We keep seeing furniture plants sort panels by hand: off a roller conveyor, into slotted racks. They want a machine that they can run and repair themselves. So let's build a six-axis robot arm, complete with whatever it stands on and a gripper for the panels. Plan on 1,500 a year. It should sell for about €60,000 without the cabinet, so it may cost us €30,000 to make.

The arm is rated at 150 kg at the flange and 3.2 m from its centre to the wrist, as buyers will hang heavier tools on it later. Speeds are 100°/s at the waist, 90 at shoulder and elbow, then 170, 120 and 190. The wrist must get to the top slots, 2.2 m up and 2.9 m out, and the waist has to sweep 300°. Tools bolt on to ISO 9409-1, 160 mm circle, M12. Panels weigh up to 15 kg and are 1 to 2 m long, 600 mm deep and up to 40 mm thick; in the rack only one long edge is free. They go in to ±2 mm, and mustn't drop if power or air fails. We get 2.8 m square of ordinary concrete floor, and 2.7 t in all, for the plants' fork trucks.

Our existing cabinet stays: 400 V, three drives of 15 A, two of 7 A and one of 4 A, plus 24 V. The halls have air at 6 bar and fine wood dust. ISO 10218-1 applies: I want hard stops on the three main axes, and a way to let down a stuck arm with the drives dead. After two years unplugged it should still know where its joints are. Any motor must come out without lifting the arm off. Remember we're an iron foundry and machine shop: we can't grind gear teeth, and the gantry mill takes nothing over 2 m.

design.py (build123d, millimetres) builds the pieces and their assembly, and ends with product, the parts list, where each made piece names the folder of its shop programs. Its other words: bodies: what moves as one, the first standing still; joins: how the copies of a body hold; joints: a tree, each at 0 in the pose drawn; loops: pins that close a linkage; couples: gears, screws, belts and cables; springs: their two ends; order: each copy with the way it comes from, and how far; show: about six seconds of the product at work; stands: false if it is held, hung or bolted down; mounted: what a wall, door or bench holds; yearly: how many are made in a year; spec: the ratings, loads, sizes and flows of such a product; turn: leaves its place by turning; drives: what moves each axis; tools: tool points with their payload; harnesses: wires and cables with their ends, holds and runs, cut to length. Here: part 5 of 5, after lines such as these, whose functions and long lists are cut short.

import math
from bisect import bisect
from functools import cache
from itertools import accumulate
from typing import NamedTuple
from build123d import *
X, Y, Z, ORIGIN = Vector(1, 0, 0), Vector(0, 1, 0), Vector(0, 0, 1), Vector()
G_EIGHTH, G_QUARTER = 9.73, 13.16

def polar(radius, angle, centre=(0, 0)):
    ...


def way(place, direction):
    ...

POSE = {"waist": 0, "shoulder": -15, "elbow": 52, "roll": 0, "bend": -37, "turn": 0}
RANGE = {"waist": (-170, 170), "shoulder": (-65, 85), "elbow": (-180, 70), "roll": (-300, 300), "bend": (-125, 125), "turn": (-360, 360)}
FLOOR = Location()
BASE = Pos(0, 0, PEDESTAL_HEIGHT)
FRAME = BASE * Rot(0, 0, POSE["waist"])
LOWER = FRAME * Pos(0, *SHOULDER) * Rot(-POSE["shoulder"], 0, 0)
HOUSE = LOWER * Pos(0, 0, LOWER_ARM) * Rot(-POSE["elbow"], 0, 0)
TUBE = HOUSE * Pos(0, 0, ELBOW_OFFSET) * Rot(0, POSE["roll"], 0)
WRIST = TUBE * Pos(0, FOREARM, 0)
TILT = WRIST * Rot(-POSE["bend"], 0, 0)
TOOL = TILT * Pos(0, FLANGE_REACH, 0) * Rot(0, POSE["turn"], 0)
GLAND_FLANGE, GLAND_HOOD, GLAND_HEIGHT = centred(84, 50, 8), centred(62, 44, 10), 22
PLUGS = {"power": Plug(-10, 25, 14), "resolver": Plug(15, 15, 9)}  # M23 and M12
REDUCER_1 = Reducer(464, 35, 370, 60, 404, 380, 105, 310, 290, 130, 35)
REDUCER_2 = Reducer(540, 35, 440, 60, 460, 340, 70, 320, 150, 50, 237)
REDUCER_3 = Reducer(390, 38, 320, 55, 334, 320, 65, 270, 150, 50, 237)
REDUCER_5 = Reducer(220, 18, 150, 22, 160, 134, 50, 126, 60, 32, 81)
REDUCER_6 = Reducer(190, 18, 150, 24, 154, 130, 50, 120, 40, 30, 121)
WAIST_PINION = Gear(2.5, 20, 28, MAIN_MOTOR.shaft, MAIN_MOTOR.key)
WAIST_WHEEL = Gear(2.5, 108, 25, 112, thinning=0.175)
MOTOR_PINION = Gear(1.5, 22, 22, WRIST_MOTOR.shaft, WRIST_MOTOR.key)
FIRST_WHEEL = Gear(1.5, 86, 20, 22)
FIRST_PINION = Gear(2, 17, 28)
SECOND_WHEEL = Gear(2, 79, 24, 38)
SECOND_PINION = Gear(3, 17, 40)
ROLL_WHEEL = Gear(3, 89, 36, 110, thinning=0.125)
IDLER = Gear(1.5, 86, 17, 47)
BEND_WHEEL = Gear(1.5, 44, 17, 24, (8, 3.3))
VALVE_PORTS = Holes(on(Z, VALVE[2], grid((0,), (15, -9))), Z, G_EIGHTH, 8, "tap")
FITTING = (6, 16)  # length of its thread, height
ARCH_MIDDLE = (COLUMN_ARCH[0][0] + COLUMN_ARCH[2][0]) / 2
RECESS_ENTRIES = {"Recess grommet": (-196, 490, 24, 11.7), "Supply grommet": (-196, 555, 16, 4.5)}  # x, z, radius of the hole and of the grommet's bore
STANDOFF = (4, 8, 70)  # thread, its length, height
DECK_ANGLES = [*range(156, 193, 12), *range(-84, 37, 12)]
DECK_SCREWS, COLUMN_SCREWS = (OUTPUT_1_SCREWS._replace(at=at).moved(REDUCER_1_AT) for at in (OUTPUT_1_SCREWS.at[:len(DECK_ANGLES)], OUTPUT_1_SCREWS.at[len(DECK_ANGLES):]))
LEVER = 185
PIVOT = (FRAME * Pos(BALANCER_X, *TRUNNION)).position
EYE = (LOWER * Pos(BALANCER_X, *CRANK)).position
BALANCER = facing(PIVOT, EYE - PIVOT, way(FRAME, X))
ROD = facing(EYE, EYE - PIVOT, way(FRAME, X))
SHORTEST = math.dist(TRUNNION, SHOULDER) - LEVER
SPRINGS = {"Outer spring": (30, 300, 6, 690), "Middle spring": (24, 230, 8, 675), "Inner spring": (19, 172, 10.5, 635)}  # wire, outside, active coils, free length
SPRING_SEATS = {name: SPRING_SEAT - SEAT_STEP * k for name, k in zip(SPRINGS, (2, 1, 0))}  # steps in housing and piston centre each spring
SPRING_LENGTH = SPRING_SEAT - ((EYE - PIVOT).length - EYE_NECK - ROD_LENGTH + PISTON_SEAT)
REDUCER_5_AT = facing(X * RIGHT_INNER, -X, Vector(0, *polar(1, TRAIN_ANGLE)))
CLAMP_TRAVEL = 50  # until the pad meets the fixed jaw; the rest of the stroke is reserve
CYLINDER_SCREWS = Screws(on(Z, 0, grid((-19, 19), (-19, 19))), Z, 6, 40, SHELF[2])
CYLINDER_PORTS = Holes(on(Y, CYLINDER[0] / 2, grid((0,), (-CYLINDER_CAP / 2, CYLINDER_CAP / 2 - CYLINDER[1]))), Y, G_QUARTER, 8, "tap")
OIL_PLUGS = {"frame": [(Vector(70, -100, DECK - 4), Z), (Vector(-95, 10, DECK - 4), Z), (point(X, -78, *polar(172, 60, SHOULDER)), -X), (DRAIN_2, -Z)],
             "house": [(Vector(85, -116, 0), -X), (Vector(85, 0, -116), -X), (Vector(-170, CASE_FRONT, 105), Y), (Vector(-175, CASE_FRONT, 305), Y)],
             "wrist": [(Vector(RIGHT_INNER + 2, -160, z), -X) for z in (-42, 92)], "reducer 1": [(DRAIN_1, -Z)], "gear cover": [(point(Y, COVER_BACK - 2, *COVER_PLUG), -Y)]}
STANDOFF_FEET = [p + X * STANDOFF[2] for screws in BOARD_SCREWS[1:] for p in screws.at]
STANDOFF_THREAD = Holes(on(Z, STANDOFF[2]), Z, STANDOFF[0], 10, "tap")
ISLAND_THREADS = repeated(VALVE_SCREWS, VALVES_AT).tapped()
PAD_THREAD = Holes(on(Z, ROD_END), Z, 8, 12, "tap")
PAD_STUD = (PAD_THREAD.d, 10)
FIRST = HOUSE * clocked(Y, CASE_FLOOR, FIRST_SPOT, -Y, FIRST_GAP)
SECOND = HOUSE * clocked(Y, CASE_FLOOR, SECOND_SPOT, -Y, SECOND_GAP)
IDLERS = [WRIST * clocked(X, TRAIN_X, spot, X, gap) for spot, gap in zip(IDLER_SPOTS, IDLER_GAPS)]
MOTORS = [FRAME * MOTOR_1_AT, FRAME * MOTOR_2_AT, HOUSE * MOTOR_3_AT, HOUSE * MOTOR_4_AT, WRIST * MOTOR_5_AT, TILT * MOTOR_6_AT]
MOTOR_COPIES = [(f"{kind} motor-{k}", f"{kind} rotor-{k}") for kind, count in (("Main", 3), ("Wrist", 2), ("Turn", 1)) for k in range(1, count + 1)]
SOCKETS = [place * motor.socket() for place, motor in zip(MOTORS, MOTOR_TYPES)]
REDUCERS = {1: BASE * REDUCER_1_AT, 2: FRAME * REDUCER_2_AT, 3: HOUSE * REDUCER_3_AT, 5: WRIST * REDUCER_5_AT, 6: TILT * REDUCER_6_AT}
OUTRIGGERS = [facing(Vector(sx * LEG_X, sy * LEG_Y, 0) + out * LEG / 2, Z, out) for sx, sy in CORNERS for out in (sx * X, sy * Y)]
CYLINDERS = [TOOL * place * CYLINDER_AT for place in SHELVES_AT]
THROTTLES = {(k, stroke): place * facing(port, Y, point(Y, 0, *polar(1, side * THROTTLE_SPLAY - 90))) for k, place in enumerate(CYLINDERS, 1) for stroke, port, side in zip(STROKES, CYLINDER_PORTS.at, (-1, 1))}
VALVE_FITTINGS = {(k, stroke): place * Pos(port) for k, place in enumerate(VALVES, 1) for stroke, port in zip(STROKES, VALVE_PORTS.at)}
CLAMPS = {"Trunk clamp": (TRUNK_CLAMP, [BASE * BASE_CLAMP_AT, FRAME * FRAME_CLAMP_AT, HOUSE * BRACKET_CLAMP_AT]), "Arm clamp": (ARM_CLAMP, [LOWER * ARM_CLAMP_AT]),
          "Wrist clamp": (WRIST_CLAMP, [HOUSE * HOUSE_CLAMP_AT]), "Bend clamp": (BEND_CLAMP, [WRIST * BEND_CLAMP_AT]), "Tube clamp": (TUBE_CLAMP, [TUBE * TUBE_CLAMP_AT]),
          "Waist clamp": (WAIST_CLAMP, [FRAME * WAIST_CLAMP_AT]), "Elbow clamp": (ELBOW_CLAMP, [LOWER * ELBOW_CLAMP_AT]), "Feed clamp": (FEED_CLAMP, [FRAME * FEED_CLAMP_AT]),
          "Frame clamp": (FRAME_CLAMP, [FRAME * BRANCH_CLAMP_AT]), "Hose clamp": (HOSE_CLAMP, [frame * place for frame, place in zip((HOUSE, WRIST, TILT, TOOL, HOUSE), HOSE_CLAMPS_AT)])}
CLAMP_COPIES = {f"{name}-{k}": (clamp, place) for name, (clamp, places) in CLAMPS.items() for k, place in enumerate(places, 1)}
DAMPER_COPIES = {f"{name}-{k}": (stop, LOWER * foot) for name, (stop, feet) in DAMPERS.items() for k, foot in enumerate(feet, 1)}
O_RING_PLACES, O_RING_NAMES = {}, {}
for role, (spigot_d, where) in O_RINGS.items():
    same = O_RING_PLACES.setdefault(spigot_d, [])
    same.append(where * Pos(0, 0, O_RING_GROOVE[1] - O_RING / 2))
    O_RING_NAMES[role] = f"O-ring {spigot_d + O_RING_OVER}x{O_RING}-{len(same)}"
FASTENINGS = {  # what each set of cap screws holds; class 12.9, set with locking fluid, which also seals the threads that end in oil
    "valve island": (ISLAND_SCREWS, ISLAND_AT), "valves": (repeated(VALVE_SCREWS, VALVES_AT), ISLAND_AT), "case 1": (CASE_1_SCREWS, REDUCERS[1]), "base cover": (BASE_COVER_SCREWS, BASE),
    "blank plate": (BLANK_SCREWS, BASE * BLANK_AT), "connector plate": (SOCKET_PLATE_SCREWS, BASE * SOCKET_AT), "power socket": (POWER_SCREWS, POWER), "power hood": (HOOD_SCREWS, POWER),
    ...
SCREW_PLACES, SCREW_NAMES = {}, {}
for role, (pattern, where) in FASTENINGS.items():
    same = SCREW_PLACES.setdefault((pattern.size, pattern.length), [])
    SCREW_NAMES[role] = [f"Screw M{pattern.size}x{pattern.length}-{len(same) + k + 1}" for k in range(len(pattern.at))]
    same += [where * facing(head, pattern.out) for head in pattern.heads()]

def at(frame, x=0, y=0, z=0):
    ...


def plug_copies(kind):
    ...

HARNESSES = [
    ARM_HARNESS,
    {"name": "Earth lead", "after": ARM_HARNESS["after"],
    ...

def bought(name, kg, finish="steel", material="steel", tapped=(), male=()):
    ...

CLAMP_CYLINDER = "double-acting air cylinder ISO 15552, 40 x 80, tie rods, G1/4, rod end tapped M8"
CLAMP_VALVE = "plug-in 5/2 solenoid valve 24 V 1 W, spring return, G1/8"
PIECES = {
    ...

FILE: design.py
    **{name: bought(f"{shape} M12 plug, 12 contacts, screened, push-pull latch, overmoulded with sealing collar", 0.02, "black rubber", "rubber NBR")
       for name, shape in (("Resolver plug", "straight"), ("Angled resolver plug", "angled"))},
    "Signal socket": bought("M23 bulkhead connector, 12 contacts", 0.06),
    "Battery": bought("lithium back-up battery pack 3.6 V 17 Ah with protection", 0.15, "blue plastic", "ABS"),
    "Brake button": bought("push button for circuit boards, momentary, 24 V 3 A, sealed against the panel", 0.015, "black plastic", "ABS"),
    "Standoff": bought("hexagon spacer M4 x 70, male and female", 0.03, "zinc steel", tapped=[STANDOFF_THREAD], male=STANDOFF[:2]),
    **{name: bought(f"split cable grommet {2 * entry[2]} x 24", 0.05, "black rubber", "rubber NBR") for name, entry in RECESS_ENTRIES.items()},
    "Valve island": bought("valve island manifold, six places, 24 V, with M12 socket, silencers, and a check valve in its push-in supply port", 0.8, "aluminium", "aluminium", [ISLAND_THREADS]),
    "Valve": bought(CLAMP_VALVE, 0.07, "aluminium", "aluminium", [VALVE_PORTS]),
    "Valve coil": bought(CLAMP_VALVE, 0.02, "black plastic", "PA6"),
    "Valve fitting": bought("straight push-in fitting G1/8 for 6 mm hose", 0.01, "#55525c plastic", "brass", male=(G_EIGHTH, FITTING[0])),
    "Throttle": bought("one-way throttle G1/4 with swivelling push-in elbow for 6 mm hose", 0.04, "black plastic", "brass", male=(G_QUARTER, FITTING[0])),
    "Panel sensor": bought("diffuse light sensor 24 V with M8 socket", 0.06, "black plastic", "ABS"),
    "Cylinder": bought(CLAMP_CYLINDER, 0.65, "aluminium", "aluminium", [CYLINDER_SCREWS.tapped(), CYLINDER_PORTS]),
    "Cylinder rod": bought(CLAMP_CYLINDER, 0.29, tapped=[PAD_THREAD]),
    "Clamp pad": bought("steel thrust pad 40 mm with rubber face and M8 stud", 0.07, "black paint", male=PAD_STUD),
    **{name: bought(f"two-part block clamp for cables, rubber-lined, bore {clamp.bore}, {clamp.centre} high" + ", with tapped foot" * clamp.tapped, 0.1, "aluminium", "aluminium", [clamp.screws().tapped()] * clamp.tapped) for name, (clamp, _) in CLAMPS.items()},
    **{f"Screw M{size}x{length}": {"bought": f"ISO4762 M{size}x{length}"} for size, length in SCREW_PLACES},
}


# ================================================================ Order of assembly, and what moves as one
BODIES = {"base": []}


def numbered(piece, count, first=1):
    return [f"{piece}-{k}" for k in range(first, first + count)]


def put(body, names, frame=None, direction=Z, travel=0, path=()):
    """A step of the order. It also enters each copy in its body; a unit names one body for each of its parts."""
    names = [names] if isinstance(names, str) else list(names)
    for owner, name in zip([body] * len(names) if isinstance(body, str) else body, names):
        if owner:
            BODIES.setdefault(owner, []).append(name)
    if path:
        return {"put": names, "path": [way(frame, move) for move in path]}
    return {"put": names, "from": way(frame, direction), "travel": travel} if frame else {"put": names}


def bolt(body, role, pick=slice(None), path=()):
    pattern, place = FASTENINGS[role]
    return put(body, SCREW_NAMES[role][pick], place, pattern.out, pattern.length + 2, path)


def bolt_crosswise(body, role, path=()):
    """Screws that stand round another piece go in a quarter at a time."""
    quarter = math.ceil(len(SCREW_NAMES[role]) / 4)
    return [bolt(body, role, slice(k * quarter, (k + 1) * quarter), path) for k in (0, 2, 1, 3)]


def group(name, steps, *way_in, **path):
    return [{"group": name, "steps": steps}, put("", f"@{name}", *way_in, **path)]


def fit_reducer(axis, bodies, travel=0, path=(), more=()):
    parts = [f"Reducer {axis} {part}-1" for part in ("case", "output", "input")[:len(bodies)]]
    steps = [put(bodies, parts), put(bodies[0], O_RING_NAMES[f"case {axis}"], REDUCERS[axis], -Z, 70), *more]
    return [*group(f"reducer {axis}", steps, REDUCERS[axis], Z, travel, path=path), *bolt_crosswise(bodies[0], f"case {axis}", path)]


def fit_bearing(piece, number, bodies, *way_in):
    return put(bodies, [f"{piece} bearing {side}-{number}" for side in ("outer", "inner")], *way_in)


def inner_rings(shaft):
    """NJ bearings come apart: the inner rings are pressed on their shaft at the bench, the outer rings with the rollers into house and cover."""
    return [put(f"{shaft.lower()} shaft", f"{shaft} bearing inner-{k}", HOUSE, side, 30) for k, side in ((1, Y), (2, -Y))]


def fit_motor(axis, body, pinion, travel, *screw_path):
    place, (stator, rotor) = MOTORS[axis - 1], MOTOR_COPIES[axis - 1]
    steps = [put((body, f"rotor {axis}"), (stator, rotor)), put(f"rotor {axis}", pinion, place, Z, 70)]
    steps += [put(body, stator.replace("-", " cover-"), place, -Z, 30), bolt(body, f"motor {axis} cover"), put(body, f"Gland cover-{axis}", place, X, 30), bolt(body, f"gland {axis}"),
              put(body, O_RING_NAMES[f"motor {axis}"], place, Z, 170)]
    return [*group(f"motor {axis}", steps, place, -Z, travel), *bolt_crosswise(body, f"motor {axis}", screw_path)]


def fit_plugs(axis, body, *way_out):
    return [put(body, plug_copies(kind)[axis - 1], SOCKETS[axis - 1], path=(Z * (GLAND_HEIGHT + plug.sunk + 0.5), *way_out)) for kind, plug in reversed(PLUGS.items())]


def fit_clamp(body, name, *path):
    return [put(body, name, CLAMP_COPIES[name][1], Z, 60, path), bolt(body, name)]


def fit_foot(k):
    steps = [put("base", f"Foot plate-{k + 1}"), put("base", f"Outrigger-{k + 1}", FLOOR, Z, 50), put("base", numbered("Gusset", 2, 2 * k + 1), FLOOR, Z, 130)]
    return [*group(f"foot {k + 1}", steps, OUTRIGGERS[k], X, 100), put("base", f"Brace-{k + 1}", OUTRIGGERS[k], (X + Z).normalized(), 100)]


LEGS = ["Manifold leg-1", *numbered("Leg", 3)]
# The two gear covers go on with flange sealant, the sheet covers with a bead of sealing compound; neither is a piece
# Axes 1 to 5 are filled with oil through their plugs, axis 1 to 55 below the left one; axis 6 is packed with grease.
# A press holds the balancer's springs until the end plate is on; a jack on the end plate's threads then runs the rod out to its shaft. Eye stud and piston bolt get locking fluid.
ORDER = [
    put("base", LEGS), put("base", numbered("Cross tie", 2) + numbered("Side tie", 2), FLOOR, Z, 750), put("base", numbered("Cross tie", 2, 3) + numbered("Side tie", 2, 3), FLOOR, Z, 130),
    put("base", "Top plate-1", FLOOR, Z, 50), put("base", numbered("Pad", 4), FLOOR, Z, 50),
    # This core, 950 x 840, goes on the gantry, where its pads are faced and bored. It is then bolted by them to a flat jig, and the eight feet are welded on in opposite pairs.
    *[step for k in (0, 6, 2, 4, 1, 7, 3, 5) for step in fit_foot(k)],
    put("base", numbered("Levelling bolt", 8), FLOOR, Z, 30), put("base", numbered("Anchor", 32), FLOOR, Z, 30), put("base", "Valve island-1", FLOOR, -Y, 50), bolt("base", "valve island"),
    *[put("base", (f"Valve-{k}", f"Valve coil-{k}"), FLOOR, -Y, 40) for k in range(1, 7)], bolt("base", "valves"), put("base", numbered("Valve fitting", len(VALVE_FITTINGS)), FLOOR, -Y, 20),

    put("base", numbered("Guide sleeve", 2), BASE, Z, 20), put("base", "Base-1", BASE, Z, 50), put("base", numbered("Base washer", 8), BASE, Z, 60), put("base", numbered("Base bolt", 8), BASE, Z, 110),
    *fit_clamp("base", "Trunk clamp-1"), put("base", numbered("Earth washer", 2), BASE, Z, 20), put("base", "Earth bar-1", BASE, Z, 160), bolt("base", "earth"), put("base", "Blank plate-1", BASE, -Y, 30), bolt("base", "blank plate"),
    put("base", "Connector plate-1", BASE, -Y, 30), bolt("base", "connector plate"), put("base", ["Power socket-1", "Signal socket-1"], BASE, -Y, 40), bolt("base", "power socket"), bolt("base", "signal socket"),
    *fit_reducer(1, ("base", "frame", "waist wheel"), 80, more=[put("frame", "Oil plug-11", BASE, -Z, 25)]),
    put("waist wheel", "Waist wheel-1", BASE, Z, 30), bolt("waist wheel", "waist wheel"), put("frame", O_RING_NAMES["output 1"], BASE, Z, 60),
    *group("frame", [put("frame", "Frame-1"), put("frame", "Stop stud-1", FRAME, -Z, 110), put("frame", "Stop pin-1", FRAME, -Z, 90), put("frame", "Waist seal-1", FRAME, -Z, 120),
                     put("frame", "Ear bush-1", FRAME, -X, 70), put("frame", "Ear bush-2", FRAME, X, 70), put("frame", numbered("Grease nipple", 2, 2), FRAME, Z, 20)], FRAME, Z, 160),
    bolt("frame", "frame", slice(len(DECK_ANGLES))),
    *[bolt("frame", "frame", slice(k, k + 1), (Z * 115, X * (ARCH_MIDDLE - p.X), Y * -p.Y)) for k, p in enumerate(COLUMN_SCREWS.at, len(DECK_ANGLES))],
    put("frame", "Protection tube-1", FRAME, path=(Z * 247, Y * -100)), put("frame", numbered("Tube washer", 2), FRAME, Z, 20), bolt("frame", "protection tube"),
    *[step for name in ("Trunk clamp-2", "Frame clamp-1", "Waist clamp-1", "Feed clamp-1") for step in fit_clamp("frame", name)], bolt("frame", "transport threads"), bolt("frame", "switch thread"),

    *fit_reducer(2, ("frame", "lower arm"), 230),
    *group("lower arm", [put("lower arm", "Lower arm-1"), *[step for name, (_, place) in DAMPER_COPIES.items() for step in (put("lower arm", name, place, Z, 30), bolt("lower arm", name))]], LOWER, X, 100),
    bolt("lower arm", "lower arm"),
    *group("arm house", [put("arm house", "Arm house-1"), *fit_reducer(3, ("arm house", "lower arm"), 160), fit_bearing("Front", 1, ("arm house", "forearm"), HOUSE, Y, 90),
                         put("arm house", "Front seal-1", HOUSE, Y, 30)], HOUSE, -X, 100),
    bolt("lower arm", "elbow"),

    *group("arm tube", [put("forearm", "Arm tube-1"), put("forearm", "Seal ring-1", TUBE, -Y, 300), put("forearm", "Wrist dowel-1", TUBE, Y, 30),
                        *group("hollow shaft", [put("forearm", "Hollow shaft-1"), put("forearm", O_RING_NAMES["hollow shaft"], TUBE, Y, 20)], TUBE, -Y, 30), bolt("forearm", "hollow shaft")], TUBE, Y, 580),
    *[put("arm house", f"{shaft} bearing outer-1", HOUSE, -Y, 90) for shaft in ("First", "Second")],
    fit_bearing("Rear", 1, ("arm house", "forearm"), HOUSE, -Y, 150), put("forearm", "Lock nut-1", TUBE, -Y, 110),
    put("forearm", "Roll wheel-1", TUBE, -Y, 90), put("forearm", "Taper lock-1", TUBE, -Y, 80), put("arm house", ["Cover dowel-1", "Cover diamond pin-1"], HOUSE, -Y, 30),
    *group("first shaft", [put("first shaft", "First pinion shaft-1"), put("first shaft", "First wheel-1", HOUSE, Y, 50), *inner_rings("First")], HOUSE, -Y, 90),
    *group("second shaft", [put("second shaft", "Second pinion shaft-1"), put("second shaft", "Second wheel-1", HOUSE, -Y, 50), *inner_rings("Second")], HOUSE, -Y, 110),
    *group("gear cover", [put("arm house", "Gear cover-1"), put("arm house", "Rear seal-1", HOUSE, Y, 30), put("arm house", "Oil plug-12", HOUSE, -Y, 25),
                          *[put("arm house", f"{shaft} bearing outer-2", HOUSE, Y, 30) for shaft in ("First", "Second")]], HOUSE, -Y, 60),
    bolt("arm house", "gear cover"), bolt("arm house", "dress threads"),

    *group("wrist", [put("forearm", "Wrist housing-1"), put("forearm", numbered("Oil plug", 2, 9), WRIST, -X, 30),
                     *fit_reducer(5, ("forearm", "tilt", "bend wheel"), path=(Z * 70, way(REDUCER_5_AT.inverse(), Y * 250)),
                                  more=[put("tilt", [O_RING_NAMES["output 5 inside"], O_RING_NAMES["output 5 outside"]], REDUCERS[5], Z, 20), put("bend wheel", "Bend wheel-1", WRIST, X, 40)]),
                     *group("tilt housing", [put("tilt", "Tilt housing-1"), *group("motor 6", [put(("tilt", "rotor 6"), MOTOR_COPIES[5]), put("rotor 6", "Reducer 6 input-1", TILT, Y, 40),
                                                                                              put("tilt", O_RING_NAMES["motor 6"], TILT, Y, 70)], TILT, -Y, 230),
                                             bolt("tilt", "motor 6"), put("tilt", "Motor 6 cover-1", TILT, -Y, 50), bolt("tilt", "motor 6 cover"),
                                             put("tilt", "Hose arm-1", TILT, -X, 30), bolt("tilt", "hose arm")], TILT, path=(X * -5.5, Y * 260)),
                     bolt("tilt", "tilt housing"), *group("trunnion", [put("tilt", "Trunnion-1"), fit_bearing("Support", 1, ("forearm", "tilt"), WRIST, X, 50)], WRIST, -X, 70),
                     bolt("tilt", "trunnion"), put("forearm", numbered("Idler stud", 2), WRIST, X, 40),
                     *[step for k in (1, 2) for step in group(f"idler {k}", [put(f"idler {k}", f"Idler-{k}"), fit_bearing("Idler", k, (f"idler {k}", "forearm"), WRIST, X, 40)], WRIST, X, 40)],
                     put("forearm", numbered("Idler washer", 2), WRIST, X, 20), bolt("forearm", "idlers"), *fit_motor(5, "forearm", "Motor pinion-2", 350),
                     put("forearm", "Wrist gear cover-1", WRIST, X, 30), bolt("forearm", "wrist gear cover"), put("forearm", "Heat shield-1", WRIST, -X, 30), bolt("forearm", "heat shield"), *fit_clamp("forearm", "Bend clamp-1"),
                     *fit_reducer(6, ("tilt", "tool"), 50), *group("disc", [put("tool", "Turning disc-1"), put("tool", "Tool dowel-1", TOOL, Y, 20)], TOOL, Y, 30),
                     bolt("tool", "disc"), *fit_clamp("tilt", "Hose clamp-3")], WRIST, Y, 50),
    *bolt_crosswise("forearm", "wrist"),

    *[put(body, f"Oil plug-{k}", frame, out, 25) for k, (body, frame, (_, out)) in enumerate([("frame", FRAME, plug) for plug in OIL_PLUGS["frame"]] + [("arm house", HOUSE, plug) for plug in OIL_PLUGS["house"]], 1)],
    *fit_motor(1, "frame", "Waist pinion-1", 400, Z * -400), *fit_motor(2, "frame", "Reducer 2 input-1", 350), *fit_motor(3, "arm house", "Reducer 3 input-1", 450), *fit_motor(4, "arm house", "Motor pinion-1", 100),

    *group("balancer", [put("balancer", "Balancer housing-1"),
                        *group("rod guide", [put("balancer", "Rod guide-1"), put("balancer", "Rod bush-1", BALANCER, -Z, 60), put("balancer", "Rod bush-2", BALANCER, Z, 70), put("balancer", "Rod wiper-1", BALANCER, Z, 20)], BALANCER, Z, 220), bolt("balancer", "rod guide"),
                        *group("rod", [put("rod", "Piston rod-1"), put("rod", "Eye stud-1", ROD, Z, 40), put("rod", "Rod eye-1", ROD, Z, 40), fit_bearing("Eye", 1, ("rod", "lower arm"), ROD, X, 50),
                                       put("rod", "Eye circlip-1", ROD, X, 20), put("rod", "Grease nipple-1", ROD, Y, 20), put("lower arm", "Eye spacer-1", ROD, -X, 30)], ROD, Z, 540),
                        put("balancer", [f"{name}-1" for name in SPRINGS], BALANCER, -Z, 510), put("rod", "Piston-1", ROD, -Z, 90), put("rod", "Piston bolt-1", ROD, -Z, 100),
                        put("balancer", "End plate-1", BALANCER, -Z, 30), bolt("balancer", "end plate"), put("balancer", "Balancer cap-1", BALANCER, -Z, 30), bolt("balancer", "cap"), bolt("balancer", "lifting thread")], BALANCER, -Z, 760),
    *[step for k, side in enumerate((-X, X), 1) for step in (put("balancer", f"Rear shaft-{k}", BALANCER, side, 80), bolt("balancer", f"rear shaft {k}"))],
    put("lower arm", "Front shaft-1", LOWER, X, 200), bolt("lower arm", "front shaft"),

    *group("adapter", [put("tool", "Tool adapter-1"), put("tool", "Beam dowel-1", TOOL, Y, 20)], TOOL, Y, 30),
    *group("gripper", [put("tool", "Gripper beam-1"), put("tool", numbered("Cylinder shelf", 6), TOOL, Y, 30), bolt("tool", "shelves"),
                       *[put(("tool", f"clamp {k}"), (f"Cylinder-{k}", f"Cylinder rod-{k}"), TOOL, -Z, 50) for k in range(1, 7)], bolt("tool", "cylinders"),
                       put("tool", numbered("Throttle", len(THROTTLES)), TOOL, Y, 30), put([f"clamp {k}" for k in range(1, 7)], numbered("Clamp pad", 6), TOOL, Z, 20),
                       put("tool", numbered("Jaw carrier", 6), TOOL, Z, 130), *[bolt("tool", "carriers", slice(k, k + 4)) for k in range(0, 24, 4)]], TOOL, Y, 30), bolt("tool", "tool"),
    put("tool", "Fixed jaw-1", TOOL, Y, 70), bolt("tool", "jaw"), put("tool", "Panel sensor-1", TOOL, -Z, 110), bolt("tool", "sensor"),
    put("tool", "Hose tab-1", TOOL, -Z, 30), bolt("tool", "hose tab"), *fit_clamp("tool", "Hose clamp-4"),

    put("arm house", "Cable bracket-1", HOUSE, Z, 30), bolt("arm house", "bracket"), *fit_clamp("arm house", "Trunk clamp-3"), *fit_clamp("arm house", "Wrist clamp-1"),
    *fit_clamp("arm house", "Hose clamp-1"), *fit_clamp("arm house", "Hose clamp-5"), *fit_clamp("lower arm", "Elbow clamp-1"),
    put("frame", "Measuring board-1", FRAME, -X, 130), bolt("frame", "measuring board"), *[put("frame", name, FRAME, -X, 130) for name in numbered("Standoff", len(STANDOFF_FEET))],
    *group("brake board", [put("frame", "Brake board-1"), put("frame", numbered("Brake button", 6), FRAME, -X, 20)], FRAME, -X, 60), bolt("frame", "brake board"), put("frame", "Battery-1", FRAME, -X, 60), bolt("frame", "battery"),
    # The harness is drawn in with its plugs and with these two clamps closed on it; they are then screwed to the walls from outside.
    *fit_clamp("lower arm", "Arm clamp-1", Z * 60, X * -400, Z * -150), *fit_clamp("forearm", "Tube clamp-1", Z * 15, X * -420, Z * 180),
    *[put("frame", f"{name}-1", FRAME, path=(Y * 26, X * -110)) for name in RECESS_ENTRIES], *fit_plugs(1, "frame"), *fit_plugs(2, "frame"), *fit_plugs(3, "arm house"), *fit_plugs(4, "arm house"), *fit_plugs(5, "forearm", X * -170),
    put("base", "Power hood-1", BASE, -Y, 30), bolt("base", "power hood"),

    put("forearm", "Wrist cable cover-1", WRIST, -X, 60), bolt("forearm", "cable cover"), *fit_clamp("forearm", "Hose clamp-2"), put("forearm", "Hatch cover-1", TUBE, X, 30), bolt("forearm", "hatch"),
    put("frame", "Recess cover-1", FRAME, -X, 30), bolt("frame", "recess cover"), put("frame", "Battery lid-1", FRAME, -X, 30), bolt("frame", "battery lid"),
    put("frame", "Button guard-1", FRAME, -X, 30), bolt("frame", "button guard"),
    put("base", "Base cover-1", BASE, path=(Z * 5, Y * -300)), bolt("base", "base cover"), put("base", "Zero mark-1", BASE, path=(Y * -28, Z * 30, Y * -300)), bolt("base", "zero mark"),
]

# ================================================================ Joins and joints
WELDS = [  # MIG fillets
    *[pair for k in range(8) for pair in ((f"Outrigger-{k + 1}", f"Foot plate-{k + 1}"), (f"Outrigger-{k + 1}", LEGS[k // 2]), (f"Brace-{k + 1}", LEGS[k // 2]), (f"Brace-{k + 1}", f"Outrigger-{k + 1}"))],
    *[(f"Gusset-{k + 1}", f"{piece}-{k // 2 + 1}") for k in range(16) for piece in ("Foot plate", "Outrigger")],
    *[(f"Cross tie-{k + 1}", leg) for k in range(4) for leg in LEGS[k % 2::2]], *[(f"Side tie-{k + 1}", leg) for k in range(4) for leg in LEGS[k % 2 * 2:][:2]],
    *[("Top plate-1", piece) for piece in LEGS + numbered("Cross tie", 2, 3) + numbered("Side tie", 2, 3) + numbered("Pad", 4)],
]
PRESSED = [
    ("Waist pinion-1", "Main rotor-1"), ("Reducer 2 input-1", "Main rotor-2"), ("Reducer 3 input-1", "Main rotor-3"), ("Motor pinion-1", "Wrist rotor-1"), ("Motor pinion-2", "Wrist rotor-2"),
    ("Reducer 6 input-1", "Turn rotor-1"), ("Bend wheel-1", "Reducer 5 input-1"), ("First wheel-1", "First pinion shaft-1"), ("Second wheel-1", "Second pinion shaft-1"),
    ("Front bearing outer-1", "Arm house-1"), ("Front bearing inner-1", "Arm tube-1"), ("Rear bearing outer-1", "Arm house-1"), ("Front seal-1", "Arm house-1"), ("Rear seal-1", "Gear cover-1"),
    ("Support bearing inner-1", "Trunnion-1"), ("Eye bearing outer-1", "Rod eye-1"), ("Tool dowel-1", "Turning disc-1"), ("Beam dowel-1", "Tool adapter-1"),
    *[pair for kind in PLUGS for pair in zip(plug_copies(kind), numbered("Gland cover", 5))],
    *[pair for k in (1, 2) for pair in ((f"Ear bush-{k}", "Frame-1"), (f"Rod bush-{k}", "Rod guide-1"), (f"Idler bearing outer-{k}", f"Idler-{k}"))],
    *[(f"{shaft} bearing inner-{k}", f"{shaft} pinion shaft-1") for shaft in ("First", "Second") for k in (1, 2)],
    *[pair for k, seat in ((1, "Arm house-1"), (2, "Gear cover-1")) for pair in ((f"First bearing outer-{k}", seat), (f"Second bearing outer-{k}", seat))], ("Cover dowel-1", "Arm house-1"), ("Cover diamond pin-1", "Arm house-1"),
    ("Seal ring-1", "Arm tube-1"), ("Wrist dowel-1", "Arm tube-1"), ("Waist seal-1", "Frame-1"), ("Rod wiper-1", "Rod guide-1"), *[(f"{name}-1", "Frame-1") for name in RECESS_ENTRIES],
]


def hinge(name, carrier, moves, place, axis=Z):
    limits = {"range": [limit - POSE[name] for limit in RANGE[name]]} if name in RANGE else {}
    return {"name": name, "type": "hinge", "on": carrier, "moves": moves, "at": place.position, "axis": way(place, axis), **limits}


def mesh(follows, drive, driven, driver, between, sense=-1):
    return {"follows": follows, "drive": drive, "ratio": sense * driver.teeth / driven.teeth, "between": between}


def unit(follows, drive, axis, ratio):
    return {"follows": follows, "drive": drive, "ratio": ratio, "between": [f"Reducer {axis} input-1", f"Reducer {axis} output-1"], "unit": True}


LONGEST = math.dist(polar(LEVER, RANGE["shoulder"][1]), (SHORTEST + LEVER, 0))
JOINTS = [
    hinge("waist", "base", "frame", FRAME), hinge("shoulder", "frame", "lower arm", LOWER, -X), hinge("elbow", "lower arm", "arm house", HOUSE, -X),
    hinge("roll", "arm house", "forearm", TUBE, Y), hinge("bend", "forearm", "tilt", TILT, -X), hinge("turn", "tilt", "tool", TOOL, Y),
    *[hinge(f"rotor {k + 1}", carrier, f"rotor {k + 1}", MOTORS[k]) for k, carrier in enumerate(("frame", "frame", "arm house", "arm house", "forearm", "tilt"))],
    hinge("waist wheel", "frame", "waist wheel", REDUCERS[1], -Z), hinge("first shaft", "arm house", "first shaft", FIRST), hinge("second shaft", "arm house", "second shaft", SECOND),
    hinge("bend wheel", "forearm", "bend wheel", REDUCERS[5], -Z), *[hinge(f"idler {k}", "forearm", f"idler {k}", place) for k, place in enumerate(IDLERS, 1)],
    {**hinge("balancer swing", "frame", "balancer", BALANCER, X), "range": [-10, 19]},
    {**hinge("balancer rod", "balancer", "rod", BALANCER), "type": "slide", "range": [SHORTEST - (EYE - PIVOT).length - 1, LONGEST - (EYE - PIVOT).length + 1]},
    *[{**hinge(f"clamp {k}", "tool", f"clamp {k}", place), "type": "slide", "range": [0, CLAMP_TRAVEL]} for k, place in enumerate(CYLINDERS, 1)],
]
COUPLES = [
    unit("waist wheel", "waist", 1, -REDUCER_1.ratio), mesh("rotor 1", "waist wheel", WAIST_PINION, WAIST_WHEEL, ["Waist pinion-1", "Waist wheel-1"]),
    unit("rotor 2", "shoulder", 2, -REDUCER_2.ratio), unit("rotor 3", "elbow", 3, REDUCER_3.ratio),
    mesh("second shaft", "roll", SECOND_PINION, ROLL_WHEEL, ["Second pinion shaft-1", "Roll wheel-1"], 1), mesh("first shaft", "second shaft", FIRST_PINION, SECOND_WHEEL, ["First pinion shaft-1", "Second wheel-1"]),
    mesh("rotor 4", "first shaft", MOTOR_PINION, FIRST_WHEEL, ["Motor pinion-1", "First wheel-1"]),
    unit("bend wheel", "bend", 5, -REDUCER_5.ratio), mesh("idler 1", "bend wheel", IDLER, BEND_WHEEL, ["Idler-1", "Bend wheel-1"]), mesh("idler 2", "idler 1", IDLER, IDLER, ["Idler-2", "Idler-1"]),
    mesh("rotor 5", "idler 2", MOTOR_PINION, IDLER, ["Motor pinion-2", "Idler-2"]), unit("rotor 6", "turn", 6, REDUCER_6.ratio),
]
# The balancer gives the shoulder 2,600 Nm at 20 degrees, 5,500 at 40, 8,400 at 60 and 10,900 at 85; with the rated load its drive holds 6,100 Nm at most.
RATINGS = {"waist": (4900, 12000, 100), "shoulder": (6250, 16000, 90), "elbow": (6000, 15000, 90), "roll": (1160, 2800, 170), "bend": (1225, 3000, 120), "turn": (620, 1600, 190)}  # Nm, peak Nm, degrees a second
DRIVES = [
    *[{"joint": joint, "by": motor, "rated": rated, "peak": peak, "speed": speed, "brake": True} for (joint, (rated, peak, speed)), motor in zip(RATINGS.items(), MOTOR_COPIES)],
    *[{"joint": f"clamp {k}", "by": [f"Cylinder-{k}", f"Cylinder rod-{k}"], "rated": 680, "peak": 750, "speed": 150} for k in range(1, 7)],  # 6 bar on a bore of 40
]


def jaws(stroke):
    return {f"clamp {k}": stroke for k in range(1, 7)}


product = {
    "name": "Six-axis industrial robot, 150 kg at 3.2 m, on a pedestal, with a panel gripper",
    "yearly": 1500,
    "pieces": PIECES,
    "bodies": BODIES,
    "joins": [[*pair, "weld"] for pair in WELDS] + [[*pair, "press"] for pair in PRESSED] + [["Taper lock-1", piece, "clamp"] for piece in ("Hollow shaft-1", "Roll wheel-1")]
             + [[button, "Brake board-1", "solder"] for button in numbered("Brake button", 6)],
    "joints": JOINTS,
    "loops": [{"between": ["rod", "lower arm"], "at": EYE, "axis": way(LOWER, X)}],
    "couples": COUPLES,
    "springs": [{"copy": f"{name}-1", "from": ["rod", at(BALANCER, z=seat - SPRING_LENGTH)], "to": ["balancer", at(BALANCER, z=seat)]} for name, seat in SPRING_SEATS.items()],
    "drives": DRIVES,
    "tools": [{"on": "Turning disc-1", "at": TOOL.position, "payload_kg": 150}],
    "harnesses": HARNESSES,
    "order": ORDER,
    "show": [
        {"move": {"shoulder": 25, "elbow": -24, "bend": -1}, "seconds": 1},
        {"move": jaws(33), "seconds": 0.3},
        {"move": {"shoulder": 0, "elbow": -15, "bend": 15}, "seconds": 0.8},
        {"move": {"waist": 70, "roll": 30, "turn": 60}, "seconds": 1.3},
        {"move": {"shoulder": 40, "elbow": -50, "bend": 10, "roll": 0, "turn": 90}, "seconds": 1},
        {"move": jaws(0), "seconds": 0.3},
        {"move": dict.fromkeys(POSE, 0), "seconds": 1.6},
    ],
    "stands": False,
    "mounted": numbered("Anchor", 32) + numbered("Foot plate", 8),
    "spec": {"grams": (1280 + 735 + 25) * 1000, "mates": [["Turning disc-1", "PCD 160"]]},
}
